We are a young ordnance-clearance company, and our teams still lift shells and rubble by hand or from a manned excavator.
We need a remote-controlled tracked carrier with a manipulator arm, a blade, stabilisers and a lifting fork, so that nobody stands in range.

1. Volume: 30 machines a year. The first two must be with a field team within nine months.
2. Load: 150 kg on the fork at least 2.8 m ahead of the blade, with the stabilisers down. It must set loads down on either side without moving the carrier, and line the fork up with objects that lie tilted to either side.
3. The operator works by camera. One control must push the fork at least 350 mm straight in under an object.
4. Our plant trailers take 3,300 kg and a width of 1.6 m with the stabilisers folded.
5. Travel at 3 km/h or more over broken ground, and up and down banks of 20°.
6. The blade must clear a path as wide as the tracks.
7. A four-hour shift without refuelling. There is no mains power on site.
8. Full work in air at 40 °C, in dust, mud and rain.
9. On-board supply of 24 V, like our other vehicles.
10. If the radio link drops, or someone presses a stop button on the machine, everything must stop and whatever is lifted must stay up.
11. The carrier will later take other front equipment of ours. Two people with a hoist must change it in an hour.
12. One person does the daily service with hand tools.
13. Build cost: at most €150,000 a machine. The maker is a steel fabrication shop. It cuts no gears, and there is no money for patterns or dies.

# The design

**What the load asks of the machine**

The arm with rotator and fork is estimated at 385 kg, its centre 2.0 m from the slew axis. With 150 kg at 3.74 m, that makes (385 × 2.0 + 150 × 3.74) × 9.81 = 13 kNm.

Over the side, about a track's outer edge (0.5 m out), arm and load tip with 10.4 kNm. The other 2,535 kg hold with 12.4 kNm, which is too little on uneven ground. The stabilisers' feet therefore stand 1.0 m out.

A 20° bank asks for 2,920 × 9.81 × (sin 20° + 0.1 cos 20°) = 12.5 kN of pull, with a tenth for rolling.

**Diesel and oil, or batteries**

At 1.06 m/s that pull is 13 kW. Four hours of it need 53 kWh, about 350 kg of battery at 150 Wh/kg, and the site can't recharge it. I take a 36 kW diesel with oil pumps. The 52-litre tank takes about 50 litres, because its filler is near the low end, and can be drawn down to 5 litres. At about 10.7 l/h, full power lasts 4.2 hours.

**Where the arm stands**

- *On the hull:* the 370 mm slewing ring must stand behind the nose, 0.59 m further back. The load then reaches only 2.7 m ahead of the blade, and the arm stays on when other equipment is fitted.
- *On a front base:* blade, stabilisers and turret share one welded base on two lower hitch arms and two top links. The load reaches 3.29 m ahead of the blade, within the joints' limits.

I choose the base. The price is a nose-heavy machine.

**Turning the load and feeding the fork**

One cylinder on a crank meets dead centre before 180°. A bought worm slew drive turns ±90° and locks itself. A smaller worm drive turns the fork endlessly.

A longer fixed dipper would reach as far, but a straight push would need several joints steered together by camera. A telescope of 400 mm does it with one lever, though only along the dipper's slope. Drawn in, it also lets the arm fold lower for travel. At full extension its pads are 200 mm apart: 4.1 kNm / 0.2 m, plus 3 kN of weight, puts 24 kN on 76 × 70 mm of acetal, or 4.5 MPa.

**Force at each axis**

Pressures are estimates for the worst pose with 150 kg, still to be tested. The supply is 190 bar.

| Axis | Asked | Given |
|---|---|---|
| Tracks | 12.5 kN, or 14.1 kN if jaw and ballast bring the machine to 3,300 kg | 2 × 2.0 kNm / 0.1375 m = 29 kN |
| Hitch lift, 80/40 | 142 bar | 190 bar |
| Slew | 13 × sin 10° = 2.3 kNm on a 10° cross slope | 5 kNm, until its relief valves are set |
| Boom, 100/45 | 138 bar | 190 bar, or 119 kN × 0.153 m = 18.2 kNm at its lowest |
| Jib, 85/45 | 150 bar | 190 bar |
| Dipper, 63/35 | 149 bar | 190 bar |
| Telescope, 50/30 | under 4 kN of weight, or 9 kN of pad friction | 24 kN |
| Tool pitch, 55/30 | 90 bar | 190 bar |
| Rotator | 150 kg, 0.25 m off centre: 0.37 kNm | 1.9 kNm |
| Stabilisers, 63/35 | to be measured | 59 kN × 0.103 m / 0.615 m = 10 kN a foot |

The boom's foot turns on two bronze bushes, 40 mm in bore and length. The cylinder's largest force, a push of 149 kN, puts 47 MPa on them.

**Steelwork without patterns or dies**

Cast knuckles would suit the arm's joints, but 30 machines a year don't repay patterns. The cost limit therefore settles on laser-cut plate with turned bosses. Welding pulls bores out of line, so bosses and sleeves keep 0.5 mm of stock and are bored afterwards.

| Pieces | Material | Process and what it asks |
|---|---|---|
| Hull, hood, base, track frames | S355, mostly 4–20 mm | laser, fold, weld; flat blanks |
| Boom, jib | S355, mostly 6–15 mm | laser, weld, bore; ribs go in before the sides |
| Dipper, slide | S355 hollow sections, 140 × 120 × 6 and 120 × 100 × 6 | saw, drill, weld |
| Bosses, sleeves | S355 | turn, weld, bore |
| Pivot pins | 42CrMo4 | turn, harden, grind, hard chrome |
| Fork plate and tines, cutting edge, sprockets | wear steel, 450 HB | laser; no machining after |
| Wear plates, pads | acetal | mill or turn |
| Shims | stainless 304 | cut from sheet |
| Stop relay board | FR4 | etch, drill |

**What is bought**

Engine, pumps, travel drives, rubber tracks, rollers, cylinders, worm drives, valves, coolers, swivel joint, radio and cameras come from catalogues. This suits the nine months and a shop that cuts no gears. The arm's cylinders have no encoders so far, because the operator steers by camera.

**Cooling and current**

Each side door has a sheet duct, so its cooler's fan draws only outside air. The radiator's 0.85 m³/s, warmed by 37 K, takes away 0.85 × 1.1 × 1.0 × 37 = 35 kW, against 30 kW from the engine.

Two 12 V batteries in series give 24 V. The loads draw 73 A of the alternator's 80 A, which leaves little for extras.

**Hoses, leads and the stop circuit**

Pressure and return cross the hitch in one lever-operated coupler and pass the slew in a swivel joint with a slip ring, so no hose twists. Link chains lead the hoses over knee, elbow and telescope. The 16 mm pressure bore carries 65 l/min at 5.4 m/s.

The stop button and the radio's contact hold two relays in series. When either opens, the valves centre, the fuel closes and the track brakes spring on. Counterbalance valves and worms hold the load.

**Building and servicing it**

Weld and bore the frames, paint them, then press in bushes and wipers. Bolt on the track units. Fit power pack, tanks, coolers and control box, then the hood. Build the front attachment separately and hang it on the hitch with its pins.

Fillers, filters and coolers lie behind two upward-opening doors of 57 kg, each balanced by a 1,150 N gas strut. An open door pulls down with 155 Nm, and would fall if its strut lost its gas. A steel sleeve on the strut's rod therefore drops behind the end of the tube and stops the door within about 2°. It must be pushed straight before the door is shut. Bushed pivots have grease nipples.

**Check against the brief**

| Need | Verdict |
|---|---|
| 30 a year, first two in nine months | No dies or patterns to wait for; delivery times to be confirmed |
| 150 kg at 2.8 m | Reach met, 3.29 m; pressures and sideways stability to be tested |
| Either side, tilted objects | Movement met: slew ±90°, endless rotator; sideways stability to be tested |
| Straight push of 350 mm | Length met, 400 mm; missed as a level push at ground level, where the dipper slopes at least 30° down; encoders on boom, jib, dipper and wrist must let one lever steer all four |
| 3,300 kg | Not yet shown: 2,920 kg by estimate, but jaw and tail ballast may use up the rest; to be weighed with both |
| 1.6 m wide | Met: about 1.38 m |
| 3 km/h | Met: 3.8 km/h |
| 20° banks | Missed nose-down: the limit is 15° empty and 8° loaded. With the arm uphill, 25°, but a foot steeper than 16° must first be cut back. Tail ballast must raise the empty limit to 20°; its mass has to be worked out with the jaw fitted, and both must stay within the trailer's spare 380 kg |
| Blade as wide as the tracks | Met: both 1,000 mm |
| Four hours | Not yet shown: 4.2 h at full power is only 5% over, by estimate; the engine's consumption has to be measured |
| 40 °C, dust, mud, rain | To be tested |
| 24 V | Voltage met: 2 × 12 V in series; whether the alternator still carries the loads at 40 °C, with encoders and the jaw's valve added, has to be worked out |
| Stop and hold | Provided for; to be tested |
| Change in an hour | To be tested |
| Daily service by one person | To be tested; about 100 N shuts a door, once its strut's sleeve is pushed straight |
| €150,000 | Not costed; welded plate and catalogue drives serve it, encoders, jaw and ballast add to it |

Weak spots:

- The raised blade clears only a 16° ramp that rises straight from level ground. The foot of a steeper bank must first be cut back. The hitch must lift the blade clear of 20°. A cylinder with more stroke doesn't fit between the present pins, and the turret's cover would strike the mast camera, so pins and camera must move.
- If the slew stalls against the fork in the worst pose, weld ends see an estimated 290 MPa in the boom and 335 MPa in the jib. The jib is then only 6% under the 355 MPa at which S355 yields, so whether it bears even one stall has to be checked, and the arm must not sweep soil. Two relief valves in the slew motor's block can cap its torque; their setting, above 2.3 kNm plus the jaw's share, has to be worked out for fatigue.
- The fork has no jaw, so loose objects must be balanced on it. It must get a hydraulic jaw with a holding valve; the pressures of arm and hitch and the sideways stability have to be worked out with its weight.
- With the tines level, the rotator rolls the load. Only the slew or the tracks change its heading.
- If a stabiliser's foot drags sideways with 5 kN at full cylinder force, its leg's pivot pin sees (29.5 + 5 × 615 / 68) kN × 30 mm / 2,630 mm³ = 850 MPa. The feet must be lifted before the carrier moves. A switch on each leg must keep the tracks braked until both are up; when the base is unplugged, a bridging plug in the hitch's coupler must free them.

To do next:

1. Draw five changes that the model that follows still lacks: the arm's encoders, the jaw, the tail ballast, the leg switches with their bridging plug, and the new places of hitch pins and mast camera. For encoders and switches, places and leads have to be worked out too.
2. Work out the setting of the slew's relief valves.
3. Test all these and the door struts' sleeves on the first machine. All seven hold up its release.

design.py (build123d, millimetres) builds the pieces and their assembly, and ends with product, the parts list, where each made piece names the folder of its shop programs. Part 1 of 9:

FILE: design.py
"""Clearance carrier with its manipulator arm, blade, stabilisers and lifting fork.

The machine faces -x, and its left side is -y. Each link is drawn in its own frame: x along it, y across it, z along its pins.
"""
import functools
import math

from build123d import *


SIDES = (-1, 1)  # left, right
SAND, BLACK, GUIDE_BLACK = "#cdbb9c paint", "#1c1c1f paint", "#1b1b20 plastic"

# Pins and fits
PLAY = 0.08  # off each pin
WELD_GAP = 0.3  # on the diameter of a boss or bar in its cut hole
PRESS, PAD_PRESS = 0.06, 0.1  # on each bush, and on each heel pad
END_PLAY = 0.2  # under each cap
CAP_T = 8
LINCH_GAP = 5  # from a face to the linch pin that holds it
BOSS_D = {25: 44, 28: 44, 30: 54, 34: 54, 35: 60, 40: 70, 44: 70}  # by bore
BUSHES = {25: (28, 20), 30: (34, 30), 40: (44, 40)}  # seat and length by pin, ISO 3547
FOOT_BUSH_L, LINK_BUSH_L, GREASE_WAY = 15, 50, 4
WIPER_W, WIPER_RIM, WIPER_GRIP = 4, 5, 0.4  # width, rim, and the lip's grip on the diameter of its pin
NIPPLE_D = 6  # DIN 71412 A
NIPPLE_WAYS = {"hitch pin": 240, "hitch pivot": 320, "bogie": 270, "leg": 225, "foot": 350, "boom": 270, "jib": 180, "dipper": 225, "wrist": 270, "rocker": 20,
               "link head": 90, "link foot": 0}  # the angle of each pivot's nipple in its own link
PITCH = {3: 0.5, 4: 0.7, 5: 0.8, 6: 1, 8: 1.25, 10: 1.5, 12: 1.75, 16: 2, 20: 2.5}

# Hull
NOSE_X, TAIL_X, WALL_X = 430, 2480, 454
TUB_Y, TUB_Z, TUB_T, TUB_KINK_X = 260, 170, 20, 2150
FLOOR_Z = TUB_Z + TUB_T
FENDER_Z, FENDER_RISE, FENDER_T, FENDER_L = 445, 2.5, 12, 2047.4
POST_Y, LIFT_EYE, TIE_Z, FILTER_Y = 232.5, (975, 1143), 800, 165
FRAME_BOLTS = [(x + dx, 220) for x in (660, 1120, 1560) for dx in (-35, 35)]
NOSE_COVER, NOSE_COVER_SCREWS = (345, 757), [(-14, 40), (14, 40), (-44, 0), (44, 0), (-36, -40), (0, -40), (36, -40)]
AERIALS, MAST_LEAD_AT, LIFT_HOSES_AT = [(2420, -305), (2420, 305), (2340, 312)], (0, 1125), (110, 700)
STOP_AT, EXHAUST_AT = (-330, 1020), (150, 860)  # on the tail
LOUVRE_W, LOUVRE_Y, LOUVRE_Z = 22, [(30, 210), (250, 430)], range(580, 1100, 32)  # on the tail
WALL_TOP, FEED_WINDOW = 816, (76, 84)

# Hood
SKIN_T, SKIN_R = 4, 40
HOOD_X0, HOOD_X1, HOOD_Z, SLOPE_X, SLOPE, SEAM = 535, 2310, 1166, 1090, 26, 3
SKIN_LOW, CREASE, SKIN_HIGH = (483, 400), (516, 825), (466, HOOD_Z)
SHOULDER_Y, LEDGE_Z, RISER_X = 330, 1064, 1130
VENTS, VENT_W, VENT_LEAN, VENT_FOOT, VENT_STEP = 14, 20, 0.45, (762, 555), (46.8, 2.3)
VENT_BRIDGE, VENT_TOP = (682, 9.7), (806, 20.3)  # first height, rise from slot to slot
GRILLE_X, GRILLE_Y, GRILLE_SLOTS, GRILLE_PITCH = 58, (180, 312), 34, 9
INTAKE_Y, INTAKE_Z, INTAKE_SLOTS = 135, 1120, 10
LATCHES, LATCH_CUT, LATCH_SCREWS = [(965, 583.4), (2255, 639.7)], 62, [(x, y) for x in (-38, 38) for y in (-38, 38)]
LATCH_DISH, CAM_DEEP, KEEPER_DROP = 24, 40, 14
DOOR_Y, SILL_X, SILL_D, SILL_RISE, LEDGE_SCREWS = SHOULDER_Y + 4, (545, 2275), 16, 20, [(-39, -425), (-39, 425)]

# Inside the hood. The doors' hinges, arms and struts are placed from the hinge axis, outward and up
DOOR_AXIS, ARMS_X, ARM_T, DOOR_TUBE, DOOR_TUBE_D = (285, 1145), (1400, 2220), 10, (140, -30), 40
STRUT_X, STRUT_HEAD, STRUT_FOOT, STRUT_L, STRUT_STROKE = 2231, (60, -180), (25, -590), 704, 300
STRUT_SLEEVE = 285  # from the foot's eye to the sleeve's free end, which clears the tube by 6 when the door is open
RAIL_Y, HANGER_X, HOOD_BOLTS = 248, STRUT_X + 11, [(950, 265, LEDGE_Z), (2285, 260, HOOD_Z + SKIN_T)]
DUCT_X, DUCT_Y, DUCT_T = (600, 1385), 432, 2
INTAKE_BOX, INTAKE_T, INTAKE_D = (80, 198, 88), 2, 65

# Mast and camera
MAST_W, MAST_FOOT, MAST_ANGLE, MAST_L = 90, (1050, 1200), 150, 510
MAST_BOLTS, SHOE_SCREWS, MAST_BRACKET_AT = [(18, 0), (52, 0)], [(1110, 1181), (1238, 1181)], (270, 30, -30)
CAMERA_AT, CAMERA_BOLTS, CAMERA_TILT = (385, 0, 1403), [(x, y) for x in (-35, 35) for y in (-30, 30)], (30, 185)
WHIP_AT = (1090, 0, 1358)

# Tracks
TRACK_Y, TRACK_W, TRACK_T, LUG_H, HORN_H, TRACK_PITCHES = 385, 230, 20, 18, 21, 52
IDLER, IDLER_R, SPROCKET, SPROCKET_R, TEETH = (445, 245), 107, (1845, 295), 127, 12
ROLLER_R, ROLLER_Z, ROLLER_W, TREAD_W = 50, 88, 160, 32
HORN_Y = (18, 38)  # from the middle of the track
END_ROLLERS, TOP_ROLLER = [(485, ROLLER_Z), (1745, ROLLER_Z)], (1145, 337)
BOGIES, BOGIE_ROLLERS = [(885, 168), (1385, 168)], [(-120, -80), (120, -80)]
AXLE_L, FRAME_W, FRAME_T, SHELF_Z = 166, 95, 10, 225
TENSION_Z, YOKE_X, YOKE_TOP, YOKE_END, ABUTMENT_X = 277, 590, 306, 780, 845
YOKE_T, YOKE_SIDE_T, TAIL_STUD, KEEPER_W, KEEPER_T = 20, 10, 38, 25, 12
DOWEL_D, DOWEL_DEEP, DOWEL_HEAD = 22, 10, 3  # in the ends of an idler's axle
FRAME_EDGE = [(430, 222), (1100, 291), (1190, 300), (1676, 348)]
LASHINGS = [(665, 200), (1595, 290)]
MOTOR_BOLT_D, HUB_BOLT_D, MOTOR_SEAT, FRAME_GAP = 186, 190, 150.2, 20

# Power pack and electrics
CRANK = (1400, 0, 410)
ENGINE_FEET, BEARER_Z, MOUNT_BOLTS = [(x, y) for x in (60, 590) for y in (-192, 192)], 320, [(-47, 0), (47, 0)]
PUMP_BOLTS = [(-73, 0), (73, 0)]  # SAE B pad, pilot 101.6
SUMP_X, SUMP_BOLT_D, TANK_DRAIN = 1800, 150, (0, 19)
TANK_X, TANK_L, TANK_W, TANK_H, TANK_Y, TANK_T, FILLER_X = 1040, 700, 190, 420, 365, 3, 120
STUBS = {"suction": (45, 40), "return": (25, 21), "drain": (19, 15), "small": (10, 6.5)}  # spigot and bore
PICK_UP, RETURN_AT, SUCTION_AT, DRAIN_AT = (72, 18), (-55, 170), (-55, 70), (-55, 250)
TANK_PORTS = {-1: [("small", *PICK_UP), ("small", 0, 360)], 1: [("suction", *SUCTION_AT), ("return", *RETURN_AT), ("drain", *DRAIN_AT)]}
BAFFLES_X, PICK_UP_PIPE, RETURN_PIPE = (240, 470), (10, 1.5, 370), (42, 2, 560)  # pipes: outside, wall, length
TANK_BOLTS = [(x, y) for x in (-25, TANK_L + 25) for y in (-50, 50)]
COOLER_X, COOLER_Y, COOLER_BOLTS = 720, 390, [(x, y) for x in (-245, 245) for y in (-25, 25)]
COOLER_H, RADIATOR_PORTS, RADIATOR_SPLAY, HEADER, HEADER_SCREWS = 420, [(195, 25, 385), (195, 25, 45)], 55, (260, 80, 110), [(-145, 0), (145, 0)]
CLEANER_AT, CLEANER_INLET = (390, 600), (285, 100, 640)
BATTERY, BATTERY_POST, BATTERY_X, STRAP_Y = (242, 175, 190), 95, 665, 215
DECK_X, DECK_L, DECK_BOLTS = 60, 340, [(x, y) for x in (40, 300) for y in (-285, 285)]
BOX, BOX_T, BOX_PLATE_T, RIM_W, RIM_T = (300, 400, 104), 4, 6, 20, 6
GASKET_W, GASKET_T, LID_STOP_T, LID_T = 10, 6, 4, 3
LID_SCREWS = [(s * x, y * t) for x, y in ((160, 130), (85, 210)) for s in SIDES for t in SIDES]
GLANDS = [(28 * k - 154, 70 if k % 2 else 90) for k in range(12)] + [(70, 48), (126, 48), (14, 48)]
BOARD, BOARD_AT, BOARD_HOLES = (120, 100), (62, 107), [(x, y) for x in (-55, 55) for y in (-45, 45)] + [(20, 9)]
FUSE_PEG_D, FUSE_PEG = 2.4, (6.75, 23.6)  # under the main fuse's holder
MODULES = {"controller": (-45, -20), "receiver": (75, -120), "video": (-65, 130), "fuses": (75, -5)}
MODULE_SCREW = 48
LEAD_CLAMPS, LEADS_Z = (1250, 1750, 2150), (418, 434)

# Hitch
HITCH_PIN, TOP_PIVOT, TOP_PIN = (90, 210), (402, 687), (-13, 545)
HITCH_PIVOT = (388, 400)  # the arms are steeper than the top links, so that the base tips back as it rises
LIFT_BASE, LIFT_PIN, TORQUE_TUBE = (392, 765), (216, 322), (305, 347)
TORQUE_D, TORQUE_WALL, HITCH_EYES, LIFT_LUG_T, LIFT_LUG_Y = 90, 12, (40, 36), 15, 28.5
TORQUE_END, PLUG_T = 14, 5  # the tube stands through each arm, and is shut by a plug
HITCH_Y, LUG_T, TOWER_Y, TOWER_BOLTS = 229, 12, 22, [(405, 455), (405, 545)]
COUPLER_AT, COUPLER_SCREW = (-118, 775), 65

# Base, blade and stabilisers
SLEW_X, BASE_X0, BASE_X1, BASE_Y, BASE_Z, BASE_T = 30, -150, 205, 200, 650, 12
WING, WING_T, WING_X1, HATCH_AT = [(BASE_Y, 530), (350, 315), (350, 175)], 8, 130, (-40, 165)
HATCH_SCREWS = [(x, y) for x in (-65, 65) for y in (-38, 38)]
CHEST_X, CHEST_Y, CHEST_Z, CHEST_TOP = -280, 183, 160, [(-280, 492), (BASE_X0, 583)]
CHEST_HINGE_Y, CHEST_LATCH_Y, LEG_BANK_Z, HINGE_SCREW_Z = 138, 152, 330, 613
HINGE_SCREWS, CATCH_SCREWS = [s * CHEST_HINGE_Y + y for s in SIDES for y in (-15, 15)], (390, 408)
BANK_RECESS, BANK_POSTS = 60, [(x, y) for x in (-100, 100) for y in (-40, 40)]
LID_AXIS, LID_OPEN, CATCH_AXIS, CATCH_NOSE_Z, HOOK_SCREWS = (BASE_X0 - 9, 592), 109.4, (-17, 428), 451, (466, 478)
CHEST_BOLTS, EARTH_BOLT = [(-65, 406), (65, 406)], (-26, 615)
FLAG_PEG, FLAG_Y, FLAG_T = (95, 290), HITCH_Y + 131 + END_PLAY, 8
BLADE_W, BLADE_T, BLADE = 1000, 8, [(-402, 34), (-322, 240, 230), (-386, 410)]
BLADE_WAIST, BLADE_WINDOWS, BAR_D = 372, [(-440, -305), (-248, 248), (305, 440)], 30
BAR_SLEEVE_Y, BAR_SLEEVE_L, BAR_SLEEVE_D, BAR_SLEEVE_T = 277, 60, 38.1, 3.9
TOMMY_AT = (-42, 16)
RIB_TOP, RIB_T, RIB_DEEP = 70, 15, 130  # behind the blade
LEG_AT, LEG_SPLAY, LEG_W = (-196, 422, 66), 20, 52
LEG_BASE, LEG_PIN, FOOT_PIN, FOOT_EYE = (-74, 114), (494, 40), (615, -28), 29.5

# Slew and turret; x runs forward from the slew axis
SLEW_DRIVE = dict(r=185, high=115, post=105, bore=90, wheel=146, worm=24, level=54, barrel=50, ends=(150, 150), motor=155, bolt=16, foot=170, feet=12, pilot=100,
                  top=255, count=12, start=0, boxed=True)
TURRET_Z, TURRET_T, TURRET_W, TURRET_BACK = BASE_Z + SLEW_DRIVE["high"], 20, 185, -205
SWIVEL_D, SWIVEL_FLATS, SWIVEL_LOW, SWIVEL_HIGH, SWIVEL_BOLT_D = 70, 56, 130, 175, 120
COVER_BOLTS, LAMP_AT, LAMP_W, LAMP_L = [(145, 930), (43, 930), (-62, 930)], (177, 825), 150, 105
COVER_LINE = [(196, 986), (-145, 1189), (-375, 1189), (-375, 927), (-139, 824)]
BACK_SCREWS = [(-320, 1152), (-350, 1152), (-350, 1068), (-350, 1035)]
BANK_Z, BANK_BOLTS = 1010, [(x, y) for x in (-55, 55) for y in (-30, 30)]
BANK_FEEDS, CAMERA_SWITCH = [(-115, 0), (115, 0)], (105, -110)

# Arm
BOOM_FOOT, BOOM_L, BOOM_ANGLE, BOOM_W = (115, 850), 785, 86.5, 90
BOOM_BACK, BOOM_BACK_T = [(10, 45), (150, 20), (680, 20)], 8  # its middle line
BOOM_FRONT, BOOM_FRONT_L, BOOM_FRONT_T, BOOM_SLOT = [(45, -50), (640, -153)], 545, 12, 108
BOOM_RIB_T = 8
JIB_L, JIB_ANGLE, JIB_W = 860, 18.5, 72
JIB_SIDE_T, JIB_FORK_T = 10, 15
JIB_BOTTOM, JIB_MOUTH = [(265, -100), (408, -105), (715, -66)], 100
DIPPER_L, DIPPER_ANGLE, DIPPER_W = 1105, -93.5, 70
BOOM_BASE, BOOM_PIN = (-125, 905), (680, 92)  # each cylinder's two pins, in the links that carry them
JIB_BASE, JIB_PIN = (258, -38), (230, -16)
DIPPER_BASE, DIPPER_PIN = (-60, 76), (-282, 63)
TELE_BASE, TELE_PIN = (72, 35), (870, 35)
TOOL_BASE, ROCKER_PIVOT, ROCKER_L, ROCKER_ANGLE = (84, 185), (961, 22), 242, 143
ROCKER_T, GUARD_D, GUARD_L, GUARD_H, GUARD_R = 15, 10, 150, 45, 20
LINK_PIN_D, LINK_BOSS_D, LINK_BOSS_L = 40, 60, 66  # where the tool cylinder meets link and rockers
OUTER, INNER = (140, 120, 6, 15), (120, 100, 6, 12)  # hollow sections: depth, width, wall, corner
TUBE_Y, OUTER_X, INNER_X = 35, (96, 785), (100, 1060)
MOUTH_PAD_X, HEEL_PAD_X, PAD_SCREWS = 736, 136, [(x, y) for x in (-27, 27) for y in (-27, 27)]
PAD_SEAT_W, PAD_SEAT_T = 76, 10
WEAR_L, WEAR_HOLE, WEAR_T, WEAR_SHIM_T = 70, 48.2, 3, 0.8
RIB_Y, APEX_W, APEX_T, DOUBLER_T = 30, 88, 15, 4
CARRIAGE_PAD, COMB_X, COMB_HOLES = (160, 116), 545, [(160, 82), (204, 82)]
STOW_BAR = (885, -62)
COLLARS, CARRIAGE_W, CARRIAGE_T, SKIRT_Y, LINKAGE_W = (570, 780), 61, 20, 76, 85
TUBE_CAMERA, MOUNT_W, MOUNT_SCREWS = (612, 0), 100, [(x, -33) for x in (588, 642, 712, 766)]

# Wrist and fork
WRIST_ANGLE, WRIST_PIN, WRIST_Y, ROTATOR_X = 31, (169, 7), -110, 195
ROTATOR = dict(r=118, high=100, post=72, bore=50, wheel=112, worm=20, level=50, barrel=46, ends=(120, 95), motor=150, bolt=12, foot=110, feet=8, pilot=70,
               top=180, count=6, start=30, boxed=False)
COUPLER_Y, COUPLER_W, LEAD_IN = WRIST_Y - ROTATOR["high"], 120, 10
HANGER_BARS, HANGER_D, LOCK_PIN = [(70, -335), (345, -325)], 35, (168, -308)
COUPLER_NOSE, OIL_PORT_SCREWS = [(443, -259), (451, -297)], [(24, -12), (24, 12)]
HANGER_W = COUPLER_W + LEAD_IN + 1  # to the inside of a hanger plate
FORK_Y, FORK_X, FORK_W, TINES, TINE_PITCH, TINE_T = -393, (103, 298), 255, 5, 118, 12

# Hose guides: their middle lines beside the arm, from the slew axis
GUIDE_W, GUIDE_T, GUIDE_Y, GUIDE_PITCH, GUIDE_SCREWS = 62, 48, 141, 54, (-15, 15)
KNEE_GUIDE = [(152, 1425), (120, 1475), (50, 1570), (12, 1665), (30, 1755), (100, 1800), (185, 1790), (300, 1750), (360, 1732)]
ELBOW_GUIDE = [(420, 1728), (490, 1755), (605, 1850), (700, 1945), (790, 1978), (870, 1955), (918, 1885), (925, 1770), (905, 1660), (902, 1610)]
TELE_GUIDE = [(992, 1612), (995, 1662), (1000, 1790), (1000, 1950), (1030, 2045), (1095, 2087), (1175, 2080), (1240, 2030), (1265, 1950), (1250, 1850), (1190, 1750), (1118, 1655), (1100, 1600)]

# Cylinders: bore, rod, tube, pin, width of the eyes, closed length, stroke. The ends of each stroke stop its joint
BOOM_CYLINDER, JIB_CYLINDER = (100, 45, 115, 35, 40, 592, 270), (85, 45, 95, 40, 40, 454, 255)
DIPPER_CYLINDER, TELE_CYLINDER = (63, 35, 75, 30, 35, 725, 435), (50, 30, 60, 25, 30, 797, 402)
TOOL_CYLINDER, LEG_CYLINDER = (55, 30, 65, 30, 35, 683, 355), (63, 35, 75, 35, 35, 405, 180)
LIFT_CYLINDER = (80, 40, 92, 35, 40, 376, 124)
BOOM_NOSE, JIB_NOSE, TOOL_NOSE, LIFT_NOSE, LIFT_VALVE = 85, 9, 22, 26, 66
JIB_FLOOR, JIB_CROSS = 30, 96  # the jib cylinder's pin goes through its base, which leaves 76 for its gland

# Emergency stop button, 22 mm, as sold
EMERGENCY_STOP_D = 22  # threaded body in the hole
EMERGENCY_STOP_COLLAR = 29.5  # collar diameter
EMERGENCY_STOP_COLLAR_H = 11  # collar height
EMERGENCY_STOP_HEAD = 40  # mushroom head diameter
EMERGENCY_STOP_HEAD_H = 19  # head height
EMERGENCY_STOP_RISE = 39  # head's top above the panel, without a key
EMERGENCY_STOP_TRAVEL = 5  # travel to the latch
EMERGENCY_STOP_KEY_D = 0  # lock barrel in the head, 0 for twist release
EMERGENCY_STOP_PANEL = 2  # panel thickness that it is drawn for
EMERGENCY_STOP_MAX_PANEL = 5  # thickest panel
EMERGENCY_STOP_NUT = 29  # fixing ring diameter
EMERGENCY_STOP_NUT_H = 6  # fixing ring height
EMERGENCY_STOP_DEEP = 47  # depth behind the panel's front, without solder tabs
EMERGENCY_STOP_BLOCK_W = 10  # width of one contact block
EMERGENCY_STOP_BLOCK_L = 38  # length of the contact blocks
EMERGENCY_STOP_BLOCKS = 2  # contact blocks side by side
EMERGENCY_STOP_SCREW = 5.5  # head of a terminal screw, turned from behind (0: solder tabs)
EMERGENCY_STOP_TERM_W = 0  # solder tab's width (0: screw terminals)
EMERGENCY_STOP_TERM_T = 0  # solder tab's thickness
EMERGENCY_STOP_TERM_L = 0  # solder tab's length


# ---------------------------------------------------------------- frames
def spot(frame, point):
    """A point of a frame, in the frame that holds it."""
    return tuple((frame * Pos(*point)).position)


def aim(a, b):
    """At a, with x toward b."""
    return Pos(*a[:2]) * Rot(0, 0, math.degrees(math.atan2(b[1] - a[1], b[0] - a[0])))


def out(point, z):
    """On an axis across a link, z from its middle, pointing away from the middle."""
    return Pos(*point, z) * Rot(180 * (z < 0), 0, 0)


def ends(at, length, more=0):
    """Both ends of a pin or sleeve, each pointing outward."""
    return [at * out((0, 0), s * (length / 2 + more)) for s in SIDES]


def greased(pivot):
    """It turns a hub, whose grease hole lies along -x, to where a grease gun reaches its nipple."""
    return Rot(0, 0, NIPPLE_WAYS[pivot] - 180)


def nipple(r, z=0):
    """On the grease hole of a hub of radius r, pointing outward."""
    return Pos(-r, 0, z) * Rot(0, -90, 0)


def outboard(point, y):
    """Left and right of the machine at a point of its side view, each pointing outward with y up."""
    return [SIDE * Pos(*point, -s * y) * Rot(0, 90 + 90 * s, 0) for s in SIDES]


def across(a, b):
    """The plane of a cross plate that runs from a to b."""
    return Plane(a[:2], x_dir=(b[0] - a[0], b[1] - a[1]), z_dir=(a[1] - b[1], b[0] - a[0]))


def rib_edge(a, b, length, left):
    """The two ends of a rib's edge on that cross plate, so far to the left of its middle line."""
    return [tuple(across(a, b).from_local_coords((x, 0, left)))[:2] for x in (0, length)]


def fender_z(x):
    return FENDER_Z + (x - NOSE_X) * math.tan(math.radians(FENDER_RISE))


def slope_z(x):
    return HOOD_Z - (SLOPE_X - x) * math.tan(math.radians(SLOPE))


def flank(x, z, s):
    """On the outside of the hood's lower facet."""
    run = Vector(0, s * (CREASE[0] - SKIN_LOW[0]), CREASE[1] - SKIN_LOW[1])
    return Plane(Vector(x, s * SKIN_LOW[0], SKIN_LOW[1]) + run * ((z - SKIN_LOW[1]) / run.Z), x_dir=(-s, 0, 0), z_dir=(0, s * run.Z, -s * run.Y)).offset(SKIN_T)


def facet_y(z):
    """The inside of the hood's side."""
    (y0, z0), (y1, z1) = CREASE, SKIN_LOW if z < CREASE[1] else SKIN_HIGH
    return y0 + (y1 - y0) * (z - z0) / (z1 - z0)


def wing_face(s):
    """On a wing's slope, with y running down it on the right and up it on the left."""
    (y0, z0), (y1, z1) = WING[:2]
    return Plane((0, s * y0, z0), x_dir=(1, 0, 0), z_dir=(0, s * (z0 - z1), y1 - y0)).offset(WING_T / 2)


BLADE_LOW, BLADE_HIGH = across(*BLADE[:2]), across(BLADE[2], BLADE[1])
FLIP = Rot(180, 0, 0)
SIDE, CROSS = Plane.XZ.location, Plane.YZ.location
FENDER = Pos(NOSE_X, 0, FENDER_Z) * Rot(0, -FENDER_RISE, 0)
TRACK = {s: Pos(0, s * TRACK_Y) * SIDE for s in SIDES}
TANK = {s: FENDER * Pos(TANK_X, s * TANK_Y) for s in SIDES}
COOLER = {s: FENDER * Pos(COOLER_X, s * COOLER_Y) * Rot(0, 0, 90 + 90 * s) for s in SIDES}
ENGINE = Pos(*CRANK)
DECK = FENDER * Pos(DECK_X, 0, 0)
CONTROL = DECK * Pos(DECK_L / 2, 0, 6)
HOOD_SLOPE = Pos(HOOD_X0, 0, slope_z(HOOD_X0)) * Rot(0, -SLOPE, 0)
DOOR = {s: Plane((0, s * DOOR_AXIS[0], DOOR_AXIS[1]), x_dir=(0, s, 0), z_dir=(s, 0, 0)).location for s in SIDES}
STRUT, STRUT_SHUT = {s: DOOR[s] * Pos(0, 0, s * STRUT_X) * aim(STRUT_HEAD, STRUT_FOOT) for s in SIDES}, math.dist(STRUT_HEAD, STRUT_FOOT)
LATCH = {s: [flank(*p, s).location for p in LATCHES] for s in SIDES}
KEEPER = {s: [spot(at, (0, -KEEPER_DROP, -CAM_DEEP)) for at in LATCH[s]] for s in SIDES}
SILL = {s: [flank(x, fender_z(x) + SILL_RISE, s).offset(SILL_D / 2).origin for x in SILL_X] for s in SIDES}
MAST = SIDE * Pos(*MAST_FOOT) * Rot(0, 0, MAST_ANGLE)
CAMERA = Pos(*CAMERA_AT)
STOP = CROSS * Pos(*STOP_AT, TAIL_X)
TIE = Plane((LIFT_EYE[0] - 57, 0, TIE_Z), x_dir=(0, 1, 0), z_dir=(1, 0, 0)).location
MOTOR = {s: TRACK[s] * Pos(*SPROCKET, s * FRAME_W) * Rot(90 + 90 * s, 0, 0) for s in SIDES}
LEG_BANK = Plane((BASE_X0 + BANK_RECESS, 0, LEG_BANK_Z), x_dir=(0, -1, 0), z_dir=(-1, 0, 0)).location
ARM_BANK = Plane((SLEW_X - TURRET_BACK, 0, BANK_Z), x_dir=(0, 1, 0), z_dir=(1, 0, 0)).location
COUPLING = Plane((WALL_X - TUB_T, *COUPLER_AT), x_dir=(0, -1, 0), z_dir=(-1, 0, 0)).location
LEG = {s: Plane((LEG_AT[0], s * LEG_AT[1], LEG_AT[2]), x_dir=Vector(0, s).rotate(Axis.Z, s * LEG_SPLAY), z_dir=Vector(s, 0).rotate(Axis.Z, s * LEG_SPLAY)).location for s in SIDES}
HATCH = {s: wing_face(s).location * Pos(HATCH_AT[0], s * HATCH_AT[1]) for s in SIDES}
LID = SIDE * across(*CHEST_TOP).location
SLEW = Pos(SLEW_X, 0, BASE_Z) * Rot(0, 0, 90)
SWIVEL = Pos(SLEW_X, 0, BASE_Z - 20)
TURRET = Pos(SLEW_X, 0, TURRET_Z) * Rot(0, 0, 180)
ARM = Plane((SLEW_X, 0, 0), x_dir=(-1, 0, 0), z_dir=(0, 1, 0)).location
BOOM = ARM * Pos(*BOOM_FOOT) * Rot(0, 0, BOOM_ANGLE)
JIB = BOOM * Pos(BOOM_L, 0) * Rot(0, 0, JIB_ANGLE - BOOM_ANGLE)
DIPPER = JIB * Pos(JIB_L, 0) * Rot(0, 0, DIPPER_ANGLE - JIB_ANGLE)
ROCKER = DIPPER * Pos(*ROCKER_PIVOT) * Rot(0, 0, ROCKER_ANGLE)
WRIST = DIPPER * Pos(DIPPER_L, 0) * Rot(0, 0, WRIST_ANGLE - DIPPER_ANGLE)
ROTOR = WRIST * Plane((ROTATOR_X, WRIST_Y), x_dir=(-1, 0, 0), z_dir=(0, -1, 0)).location
OIL_PORT = across(*COUPLER_NOSE).location
TUBE_FACES = [(DIPPER * Pos(0, TUBE_Y) * Rot(90 * k, 0, 0), 1 - k % 2) for k in range(4)]  # each with the size of the section that it looks along
CARRIAGE_FACE = DIPPER * Pos(*CARRIAGE_PAD) * Rot(-90, 0, 0)


def between(a, a_point, b, b_point):
    """The frame and length of a cylinder or link, from a point of frame a to a point of frame b."""
    far = spot(a.inverse() * b, b_point)
    return a * aim(a_point, far), math.dist(a_point, far[:2])


BOOM_RAM, BOOM_RAM_L = between(ARM, BOOM_BASE, BOOM, BOOM_PIN)
JIB_RAM, JIB_RAM_L = between(BOOM, JIB_BASE, JIB, JIB_PIN)
DIPPER_RAM, DIPPER_RAM_L = between(JIB, DIPPER_BASE, DIPPER, DIPPER_PIN)
TELE_RAM, TELE_RAM_L = between(DIPPER, TELE_BASE, DIPPER, TELE_PIN)
TOOL_RAM, TOOL_RAM_L = between(DIPPER, TOOL_BASE, ROCKER, (ROCKER_L, 0))
LIFT_RAM, LIFT_RAM_L = between(SIDE, LIFT_BASE, SIDE, LIFT_PIN)
LEG_RAM, LEG_RAM_L = {s: LEG[s] * aim(LEG_BASE, LEG_PIN) for s in SIDES}, math.dist(LEG_BASE, LEG_PIN)
LINK, LINK_L = between(ROCKER, (ROCKER_L, 0), WRIST, WRIST_PIN)

HITCH_HUBS = [SIDE * Pos(*p, s * HITCH_Y) * greased(name) for s in SIDES for p, name in ((HITCH_PIN, "hitch pin"), (HITCH_PIVOT, "hitch pivot"))]
BOGIE_HUBS = {s: [TRACK[s] * Pos(*p) * greased("bogie") for p in BOGIES] for s in SIDES}
LEG_HUB, FOOT_HUB = {s: LEG[s] * greased("leg") for s in SIDES}, {s: LEG[s] * Pos(*FOOT_PIN) * greased("foot") for s in SIDES}
BOOM_HUB, JIB_HUB, DIPPER_HUB = BOOM * greased("boom"), JIB * greased("jib"), DIPPER * greased("dipper")
WRIST_HUB, ROCKER_HUB = DIPPER * Pos(DIPPER_L, 0) * greased("wrist"), DIPPER * Pos(*ROCKER_PIVOT) * greased("rocker")
LINK_FOOT_HUB = LINK * Pos(LINK_L, 0) * greased("link foot")
LINK_HUBS = [LINK * greased("link head") * out((0, 0), s * (18.5 + LINK_BOSS_L / 2)) for s in SIDES]
LINK_BUSH_AT = WIPER_W + (LINK_BUSH_L - LINK_BOSS_L) / 2

# Every bushed hub: its frame, its pin and its length
HUBS = [*[(at, 25, 30) for at in HITCH_HUBS], *[(at, 25, 189) for s in SIDES for at in BOGIE_HUBS[s]], *[(LEG_HUB[s], 30, 106) for s in SIDES],
        *[(FOOT_HUB[s], 25, 44) for s in SIDES], (BOOM_HUB, 40, 300), (JIB_HUB, 40, 159), (DIPPER_HUB, 40, 143), (WRIST_HUB, 30, 169), (ROCKER_HUB, 25, 169),
        (LINK_FOOT_HUB, 30, 169), *[(at, LINK_PIN_D, LINK_BOSS_L) for at in LINK_HUBS]]
WIPERS = {d: [end for at, pin_d, length in HUBS if pin_d == d for end in ends(at, length)] for d in BUSHES}
SLEEVE_R = {d: (BOSS_D[seat] - WELD_GAP) / 2 for d, (seat, _) in BUSHES.items()}
NIPPLES = [*[at * nipple(r) for at, r in zip(HITCH_HUBS, 2 * HITCH_EYES)], *[at * nipple(FOOT_EYE if at in FOOT_HUB.values() else SLEEVE_R[d]) for at, d, _ in HUBS[4:-2]],
           *[at * nipple((LINK_BOSS_D - WELD_GAP) / 2, LINK_BUSH_AT) for at in LINK_HUBS]]


# ---------------------------------------------------------------- sketch helpers
def eye(x, y, r):
    """A point of an outline that wraps a circle about (x, y), as a lug does its pin."""
    return (x, y, r, "eye")


def polar(r, angle, about=(0, 0)):
    return (about[0] + r * math.cos(math.radians(angle)), about[1] + r * math.sin(math.radians(angle)))


def both(points):
    """The right half of an outline, bottom to top, and its mirror image."""
    return [*points, *[(-p[0], *p[1:]) for p in points[::-1] if p[0]]]


def grid(xs, ys):
    return [(x, y) for x in xs for y in ys]


def ring(d, count, start=0):
    return [polar(d / 2, start + 360 * k / count) for k in range(count)]


def outline(points):
    """A face through corners (x, y), rounded corners (x, y, r) and eyes."""
    if sum(a[0] * b[1] - b[0] * a[1] for a, b in zip(points, points[1:] + points[:1])) < 0:
        points = points[::-1]
    spots, wraps = [Vector(*p[:2]) for p in points], [p[2] if len(p) == 4 else 0 for p in points]
    ways, corners = [], []
    for k, a in enumerate(spots):
        n = (k + 1) % len(spots)
        run = spots[n] - a
        ways.append(run.normalized().rotate(Axis.Z, -math.degrees(math.asin((wraps[n] - wraps[k]) / run.length))))
    for k, p in enumerate(points):
        a, b, r = ways[k - 1], ways[k], p[2] if len(p) > 2 else 0
        turn = math.atan2(a.cross(b).Z, a.dot(b))
        turn += 2 * math.pi * (wraps[k] and turn < 0)
        out = Vector(a.Y, -a.X) * math.copysign(r, turn)
        centre = spots[k] if wraps[k] else spots[k] - a * r * abs(math.tan(turn / 2)) - out
        corners.append([centre + out.rotate(Axis.Z, math.degrees(turn) * f) for f in (0, 0.5, 1)])
    edges = []
    for c, following in zip(corners, corners[1:] + corners[:1]):
        if (c[0] - c[2]).length > 1e-6:
            edges.append(Edge.make_three_point_arc(*c))
        if (c[2] - following[0]).length > 1e-6:
            edges.append(Edge.make_line(c[2], following[0]))
    return Face(Wire(edges))


def oblong(x0, x1, y0, y1, r=0):
    return outline([(x0, y0, r), (x1, y0, r), (x1, y1, r), (x0, y1, r)])


def slot(a, b, width):
    return outline([eye(*a, width / 2), eye(*b, width / 2)])


def strip(points, t, r=None):
    """The section of a folded sheet: t thick about a middle line, with the inside radius r, or the point's own, at each fold."""
    spots = [Vector(*p[:2]) for p in points]
    ways = [(b - a).normalized() for a, b in zip(spots, spots[1:])]
    left, right = [], []
    for p, spot, a, b in zip(points, spots, ways[:1] + ways, ways + ways[-1:]):
        step, turn = Vector(-a.Y - b.Y, a.X + b.X) * (t / 2 / (1 + a.dot(b))), a.cross(b).Z
        inside = p[2] if len(p) > 2 else r or t * (2 if t < 6 else 2.5 if t < 12 else 3)
        for side, sign in ((left, 1), (right, -1)):
            side.append((*tuple(spot + step * sign)[:2], (abs(turn) > 1e-9) * (inside + t * (turn * sign < 0))))
    return outline(right + left[::-1])


# ---------------------------------------------------------------- feature helpers, used inside BuildPart
def plate(face, t, on=Plane.XY, mode=Mode.ADD):
    """Extrudes a face t thick, evenly about a plane."""
    extrude(on.offset(-t / 2) * (outline(face) if isinstance(face, list) else face), t, dir=on.z_dir, mode=mode)


def window(*faces, on=Plane.XY, depth=100):
    faces = [on.offset(-depth / 2) * (outline(f) if isinstance(f, list) else f) for f in faces]
    extrude(faces, depth, dir=on.z_dir, mode=Mode.SUBTRACT)


def holes(d, points, on=Plane.XY, depth=100):
    with Locations(*[on.location * Pos(*p) for p in points]):
        Cylinder(d / 2, depth, mode=Mode.SUBTRACT)


def turned(profile, on=Plane.XY, mode=Mode.ADD):
    """Revolves (radius, height) points about a plane's normal."""
    revolve(on.location * (Plane.XZ * outline(profile)), Axis(on.origin, on.z_dir), mode=mode)


def block(x0, x1, y0, y1, z0, z1, r=0, mode=Mode.ADD):
    extrude(Plane.XY.offset(z0) * oblong(x0, x1, y0, y1, r), z1 - z0, dir=(0, 0, 1), mode=mode)


def round_bar(d, a, b, mode=Mode.ADD):
    a, b = Vector(a), Vector(b)
    with Locations(Plane((a + b) / 2, z_dir=b - a)):
        Cylinder(d / 2, (b - a).length, mode=mode)


def panel(faces, region, t):
    """Sheet t thick, laid on the part of a skin that lies in a region."""
    skin = Shell([f for face in faces if (kept := face & region) for f in kept.faces()])
    add(Solid.thicken(skin, t))


def prism(points, y0, y1):
    """A side view drawn out from y0 to y1."""
    return Solid.extrude(Plane.XZ.offset(-y0) * outline(points), (0, y1 - y0, 0))


def boss_holes(bore, points):
    holes(BOSS_D[bore], points, depth=300)


def sunk_holes(d, points, deep, on=Plane.XY):
    """Blind holes that go down from a plane."""
    holes(d, points, on.offset(-deep / 2), deep)


def grease_hole(d, r, at=Pos()):
    """From the axis of a hub out along its -x, through all within r."""
    round_bar(d, spot(at, (0, 0, 0)), spot(at, (-r - 3, 0, 0)), Mode.SUBTRACT)


def pipe(d, wall, x0, x1):
    turned([(d / 2 - wall, x0), (d / 2, x0), (d / 2, x1), (d / 2 - wall, x1)], Plane.YZ)


def feed_window(at=(0, 0), on=Plane.XY):
    """It lays open the four feed ports in the back of a valve bank."""
    (x, y), (w, h) = at, FEED_WINDOW
    window(oblong(x - w / 2, x + w / 2, y - h / 2, y + h / 2, 15), on=on)


def hollow_section(depth, width, wall, corner, x0, x1):
    plate(oblong(-depth / 2, depth / 2, -width / 2, width / 2, corner), x1 - x0, Plane.YZ.offset((x0 + x1) / 2))
    window(oblong(wall - depth / 2, depth / 2 - wall, wall - width / 2, width / 2 - wall, corner - wall), on=Plane.YZ, depth=4 * x1)


# ---------------------------------------------------------------- families of pieces
def boss(bore, length):
    """A ring, drawn as finished: it is turned with 0.5 of stock in its bore, welded into a plate, and then bored in line with its partner."""
    a, b = bore / 2, (BOSS_D[bore] - WELD_GAP) / 2
    with BuildPart() as piece:
        turned([(a + 1, 0), (b - 1, 0), (b, 1), (b, length - 1), (b - 1, length), (a + 1, length), (a, length - 1), (a, 1)])
    return piece.part


def wiper_seat(pin_d, end):
    """From the end of a hub down to the seat of its bush."""
    r, seat = pin_d / 2 + WIPER_RIM, BUSHES[pin_d][0] / 2
    return [(r + 0.5, end), (r, end - 0.5), (r, end - WIPER_W), (seat + 0.5, end - WIPER_W), (seat, end - WIPER_W - 0.5)]


def hub(pin_d, d, length, bore=()):
    """A tube about its middle with a wiper's seat at each end, whose seats are bored to size after welding."""
    b, half = (d - WELD_GAP) / 2, length / 2
    top = [(b, half - 1), (b - 1, half), *wiper_seat(pin_d, half), *bore]
    turned(top + [(r, -z) for r, z in top[::-1]])


def sleeve(pin_d, length, bush_l=0, hole=NIPPLE_D):
    """A tube through both sides of a link, with a bush and a wiper at each end and a grease chamber between them."""
    seat, d = BUSHES[pin_d][0], BOSS_D[BUSHES[pin_d][0]]
    shoulder = length / 2 - WIPER_W - (bush_l or BUSHES[pin_d][1])
    with BuildPart() as piece:
        hub(pin_d, d, length, [(seat / 2, shoulder), (pin_d / 2 + 0.5, shoulder)])
        grease_hole(hole, d / 2)
    return piece.part


def pin(d, grip, end_play=END_PLAY, tap=10):
    """A hardened, ground and hard-chromed pin, tapped at both ends."""
    r, half = (d - PLAY) / 2, grip / 2 + end_play
    end = [(r, half - 1), (r - 1, half), (tap / 2, half), (tap / 2, half - 2.4 * tap), (0, half - 2.7 * tap)]
    with BuildPart() as piece:
        turned(end + [(x, -z) for x, z in end[::-1]])
    return piece.part


def cap(d):
    """The disc that keeps a pin, countersunk for ISO 10642 M10."""
    with BuildPart() as piece:
        turned([(5.5, 0), (d / 2, 0), (d / 2, CAP_T - 1.5), (d / 2 - 1.5, CAP_T), (11.2, CAP_T), (5.5, CAP_T - 5.7)])
    return piece.part


def bush(d, length=0):
    # Wrapped bronze, with its oil hole; the grease pockets in its bore aren't drawn
    r, length = (BUSHES[d][0] + PRESS) / 2, length or BUSHES[d][1]
    with BuildPart() as piece:
        turned([(d / 2, -length), (r - 0.4, -length), (r, 1 - length), (r, -1), (r - 0.4, 0), (d / 2, 0)])
        grease_hole(GREASE_WAY, r, Pos(0, 0, -length / 2))
    return piece.part


def wiper(d):
    # Its lip faces outward, so that fresh grease drives the dirt out past it
    r, lip = d / 2 + WIPER_RIM + PRESS / 2, (d - PLAY - WIPER_GRIP) / 2
    with BuildPart() as piece:
        turned([(lip + 1.2, -WIPER_W), (r - 0.4, -WIPER_W), (r, 0.4 - WIPER_W), (r, 0), (r - 1.5, 0), (r - 1.5, -2), (lip + 2.2, -2), (lip + 1.2, -0.3), (lip, -0.3), (lip, -1)])
    return piece.part


def hexagon_bolt(d, length):
    flats, high = {6: (10, 4), 8: (13, 5.3), 10: (16, 6.4), 12: (18, 7.5), 16: (24, 10)}[d]
    with BuildPart() as piece:
        extrude(outline(ring(flats / math.cos(math.pi / 6), 6)), high, dir=(0, 0, 1))
        turned([(0, -length), (d / 2 - 0.6, -length), (d / 2, 0.6 - length), (d / 2, 0), (0, 0)])
    return piece.part


def lock_nut(d):
    flats, high, top = {6: (10, 5.2, 7), 8: (13, 6.8, 9.2), 12: (18, 10.8, 14.4)}[d]
    with BuildPart() as piece:
        extrude(outline(ring(flats / math.cos(math.pi / 6), 6)), high, dir=(0, 0, 1))
        turned([(0, high), (0.47 * flats, high), (0.4 * flats, top), (0, top)])
        holes(d, [(0, 0)])
    return piece.part


def hose_stub(spigot, bore):
    """Welded into a tank; a hose is clipped on its spigot."""
    r, b = spigot / 2, bore / 2
    with BuildPart() as piece:
        turned([(b, -TANK_T), (r - WELD_GAP / 2, -TANK_T), (r - WELD_GAP / 2, 0), (r + 6, 0), (r + 6, 4), (r, 4), (r, 25), (r - 1, 27), (b, 27)])
    return piece.part


def tank_port_plate(s):
    with BuildPart() as piece:
        add(make_tank_end())
        for kind, *at in TANK_PORTS[s]:
            holes(STUBS[kind][0], [at], Plane.YZ)
        holes(22, [TANK_DRAIN], Plane.YZ)
    return piece.part


def grommet(hole, t, bore):
    """Pushed into a wall t thick, cone first."""
    r = hole / 2
    with BuildPart() as piece:
        turned([(bore / 2, -t / 2 - 4), (r - 0.7, -t / 2 - 4), (r + 1.3, -t / 2 - 1), (r + 1.3, -t / 2), (r, -t / 2), (r, t / 2), (r + 4, t / 2), (r + 4, t / 2 + 3), (bore / 2, t / 2 + 3)])
    return piece.part


def box_frame(outer, inner, t):
    """A flat frame on the control box, whose edges lie so far outside its walls."""
    x, y = BOX[0] / 2, BOX[1] / 2
    plate(oblong(-x - outer, x + outer, -y - outer, y + outer, 10 + outer / 2), t, Plane.XY.offset(t / 2))
    window(oblong(-x - inner, x + inner, -y - inner, y + inner, 10 + inner / 2))


def socket_screw(d, length, sunk=False):
    head, key = {3: (5.5, 2.5), 4: (7, 3), 5: (8.5, 4), 6: (10, 5), 8: (13, 6), 10: (16, 8), 12: (18, 10), 16: (24, 14)}[d]
    top, key = (0, 6) if sunk else (d, key)
    with BuildPart() as piece:
        crown = [(d / 2, -0.62 * d), (1.12 * d, 0)] if sunk else [(d / 2, 0), (head / 2, 0), (head / 2, 0.9 * d), (head / 2 - 0.1 * d, d)]
        turned([(0, -length), (0.4 * d, -length), (d / 2, 0.1 * d - length), *crown, (0, top)])
        window(ring(key / math.cos(math.pi / 6), 6), on=Plane.XY.offset(top), depth=0.9 * d)
    return piece.part


def cylinder_eye(x, way, pin_d, width):
    plate([eye(x, 0, pin_d), (x + way * (pin_d + 5), -0.7 * pin_d), (x + way * (pin_d + 5), 0.7 * pin_d)], width)
    holes(pin_d + 0.1, [(x, 0)])


def barrel(bore, rod_d, tube, pin_d, width, closed, stroke, nose=12, valve=12, floor=0, cross=0):
    """Honed tube with base, screwed gland, holding valve and the pipe to the rod side; nose is the rod that stays out.

    With cross, the pin lies in a tube of that length through the base itself, and the bore begins at floor.
    """
    neck, r = pin_d + 4, tube / 2
    floor = floor or neck + 20
    front, gland = closed - neck - nose, floor + 40 + stroke
    base = [(0, 0), (r - 17, 0), (r, floor - 6)] if cross else [(0, neck), (r - 3, neck), (r, neck + 3)]
    with BuildPart() as piece:
        if cross:
            round_bar(pin_d + 28, (0, 0, -cross / 2), (0, 0, cross / 2))
        turned([*base, (r, front - 13), (r - 1, front - 13), (r - 1, front - 11), (r, front - 11), (r, front - 2), (r - 2, front), (0, front)], Plane.YZ)
        turned([(0, front), (rod_d / 2 + 0.05, front), (rod_d / 2 + 0.05, gland), (bore / 2, gland), (bore / 2, floor), (0, floor)], Plane.YZ, Mode.SUBTRACT)
        sunk_holes(5.5, ring((rod_d + tube) / 2, 4, 45), 6, Plane.YZ.offset(front))
        block(neck + valve, neck + valve + 50, r - 4, r + 20, -18, 18)
        block(gland - 18, gland + 4, r - 4, r + 16, -10, 10)
        round_bar(11, (neck + valve + 48, r + 8, 0), (gland - 16, r + 8, 0))
        if cross:
            holes(pin_d + 0.1, [(0, 0)], depth=2 * cross)
        else:
            cylinder_eye(0, 1, pin_d, width)
    return piece.part


def rod(bore, rod_d, tube, pin_d, width, closed, stroke, cross=0, floor=0, eye_d=0):
    """Chromed rod with its piston, about the pin of its eye; cross is the length of a cross tube."""
    tail, pin_d = (floor or pin_d + 24) - closed, eye_d or pin_d
    with BuildPart() as piece:
        turned([(0, tail), (bore / 2 - 0.05, tail), (bore / 2 - 0.05, tail + 16), (bore / 2 - 2, tail + 16), (bore / 2 - 2, tail + 24), (bore / 2 - 0.05, tail + 24),
                (bore / 2 - 0.05, tail + 40), (rod_d / 2, tail + 40), (rod_d / 2, -pin_d - 2), (0, -pin_d - 2)], Plane.YZ)
        if cross:
            round_bar(2 * pin_d - 2, (0, 0, -cross / 2), (0, 0, cross / 2))
        cylinder_eye(0, -1, pin_d, width)
    return piece.part

def worm_axis(size):
    """The plane across a worm drive's worm, at its middle."""
    return Plane((0, size["wheel"] + size["worm"] + 1, size["level"]), x_dir=(0, 1, 0), z_dir=(1, 0, 0))


def foot_bolts(size):
    return ring(size["foot"], size["feet"], 180 / size["feet"])


def ring_bolts(size):
    return ring(size["top"], size["count"], size["start"])


def ring_dowels(size, turn=0):
    return ring(size["top"], 2, size["start"] + 180 / size["count"] + turn)


def worm_housing(size):
    r, high, post, bore, big, (a, b) = size["r"], size["high"], size["post"], size["bore"] / 2, size["barrel"], size["ends"]
    with BuildPart() as piece:
        pilot = (size["pilot"] - PLAY) / 2
        turned([(bore, -5), (pilot - 1, -5), (pilot, -4), (pilot, 0), (r, 0), (r, high - 20), (r - 3, high - 17), (bore, high - 17)])
        turned([(0, -a), (big * 0.6, -a), (big * 0.65, 6 - a), (big, 6 - a), (big, 18 - a), (big - 5, 22 - a), (big - 5, b - 22), (big, b - 18), (big, b), (0, b)], worm_axis(size))
        if size["boxed"]:
            plate(oblong(-110, big - 2, -big, high - 17 - size["level"], 16), a + b - 50, worm_axis(size).offset(-15))
        else:
            turned([(7, big - 8), (17, big - 8), (17, big + 6), (7, big + 6)], Plane((b - 38, size["wheel"] + size["worm"] + 1, size["level"]), z_dir=(0, 1, 0)))
        turned([(post, 14), (size["wheel"] + 2, 14), (size["wheel"] + 2, high), (post, high), (post, 58), (post + 6, 58), (post + 6, 46), (post, 46)], mode=Mode.SUBTRACT)
        turned([(0, 14 - a), (15, 14 - a), (15, -50), (size["worm"] + 2, -50), (size["worm"] + 2, 50), (15, 50), (15, b), (0, b)], worm_axis(size), Mode.SUBTRACT)
        holes(2 * r, [(0, 0)], Plane.XY.offset(high), 34)
        sunk_holes(4.5, ring(1.65 * big, 10), 3, worm_axis(size).offset(9 - a))
        sunk_holes(size["bolt"], foot_bolts(size), 30, Plane.XY.offset(30))
    return piece.part


def worm_ring(size):
    # Outer race with the output flange and the worm wheel, whose teeth are left plain
    r, high, post = size["r"] - 2, size["high"], size["post"] + 0.05
    with BuildPart() as piece:
        turned([(post, 16), (size["wheel"], 16), (size["wheel"], high - 16), (r, high - 16), (r, high - 2), (r - 2, high), (post, high), (post, 58.05), (post + 6, 58.05), (post + 6, 45.95), (post, 45.95)])
        sunk_holes(size["bolt"], ring_bolts(size), 28, Plane.XY.offset(high))
        sunk_holes(10, ring_dowels(size), 18, Plane.XY.offset(high))
    return piece.part


def worm_shaft(size):
    """The worm, with the motor's rotor on its end."""
    a, b = size["ends"]
    with BuildPart() as piece:
        turned([(0, 14.2 - a), (14.95, 14.2 - a), (14.95, -49.8), (size["worm"], -49.8), (size["worm"], 49.8), (14.95, 49.8), (14.95, b + 80), (28, b + 80), (28, b + 110), (0, b + 110)], worm_axis(size))
    return piece.part


def worm_motor(size):
    """Orbital motor on an SAE A pad, with its brake valve. The slew's relief valves lie in the same block."""
    b, big, long, on = size["ends"][1], size["barrel"], size["motor"], worm_axis(size)
    with BuildPart() as piece:
        turned([(15, b), (big, b), (big, b + 14), (big - 10, b + 18), (big - 10, b + 62), (big - 1, b + 66), (big - 1, b + 96), (big - 3, b + 97), (big - 1, b + 98), (big - 1, b + long - 12), (big - 10, b + long), (0, b + long),
                (0, b + 110.2), (28.2, b + 110.2), (28.2, b + 79.8), (15, b + 79.8)], on)
        block(b + 20, b + 62, on.origin.Y - 25, on.origin.Y + 25, on.origin.Z - 52, on.origin.Z - 28)
    return piece.part


def swivel_head(play=0):
    """The section of the swivel's spindle where it has its two flats."""
    flat = SWIVEL_FLATS / 2 + play / 2
    return Face(Wire.make_circle(SWIVEL_D / 2 + play)) & oblong(-flat, flat, -SWIVEL_D, SWIVEL_D)


@functools.cache
def hood_skin():
    """The inside of hood and tail, from which their panels are cut."""
    with BuildPart() as skin:
        plate(both([SKIN_LOW, (*CREASE, SKIN_R), SKIN_HIGH]), TAIL_X - SKIN_T - HOOD_X0, Plane.YZ.offset((TAIL_X - SKIN_T + HOOD_X0) / 2))
        split(bisect_by=Plane((SLOPE_X, 0, HOOD_Z), z_dir=Vector(0, 0, -1).rotate(Axis.Y, -SLOPE)))
        edges = [e for e in skin.edges() if e.length > 500 and e.center().Z > 1000 and (abs(e.center().Y) > 400 or e.center().X > HOOD_X1)]
        fillet(edges, SKIN_R)
    return skin.part
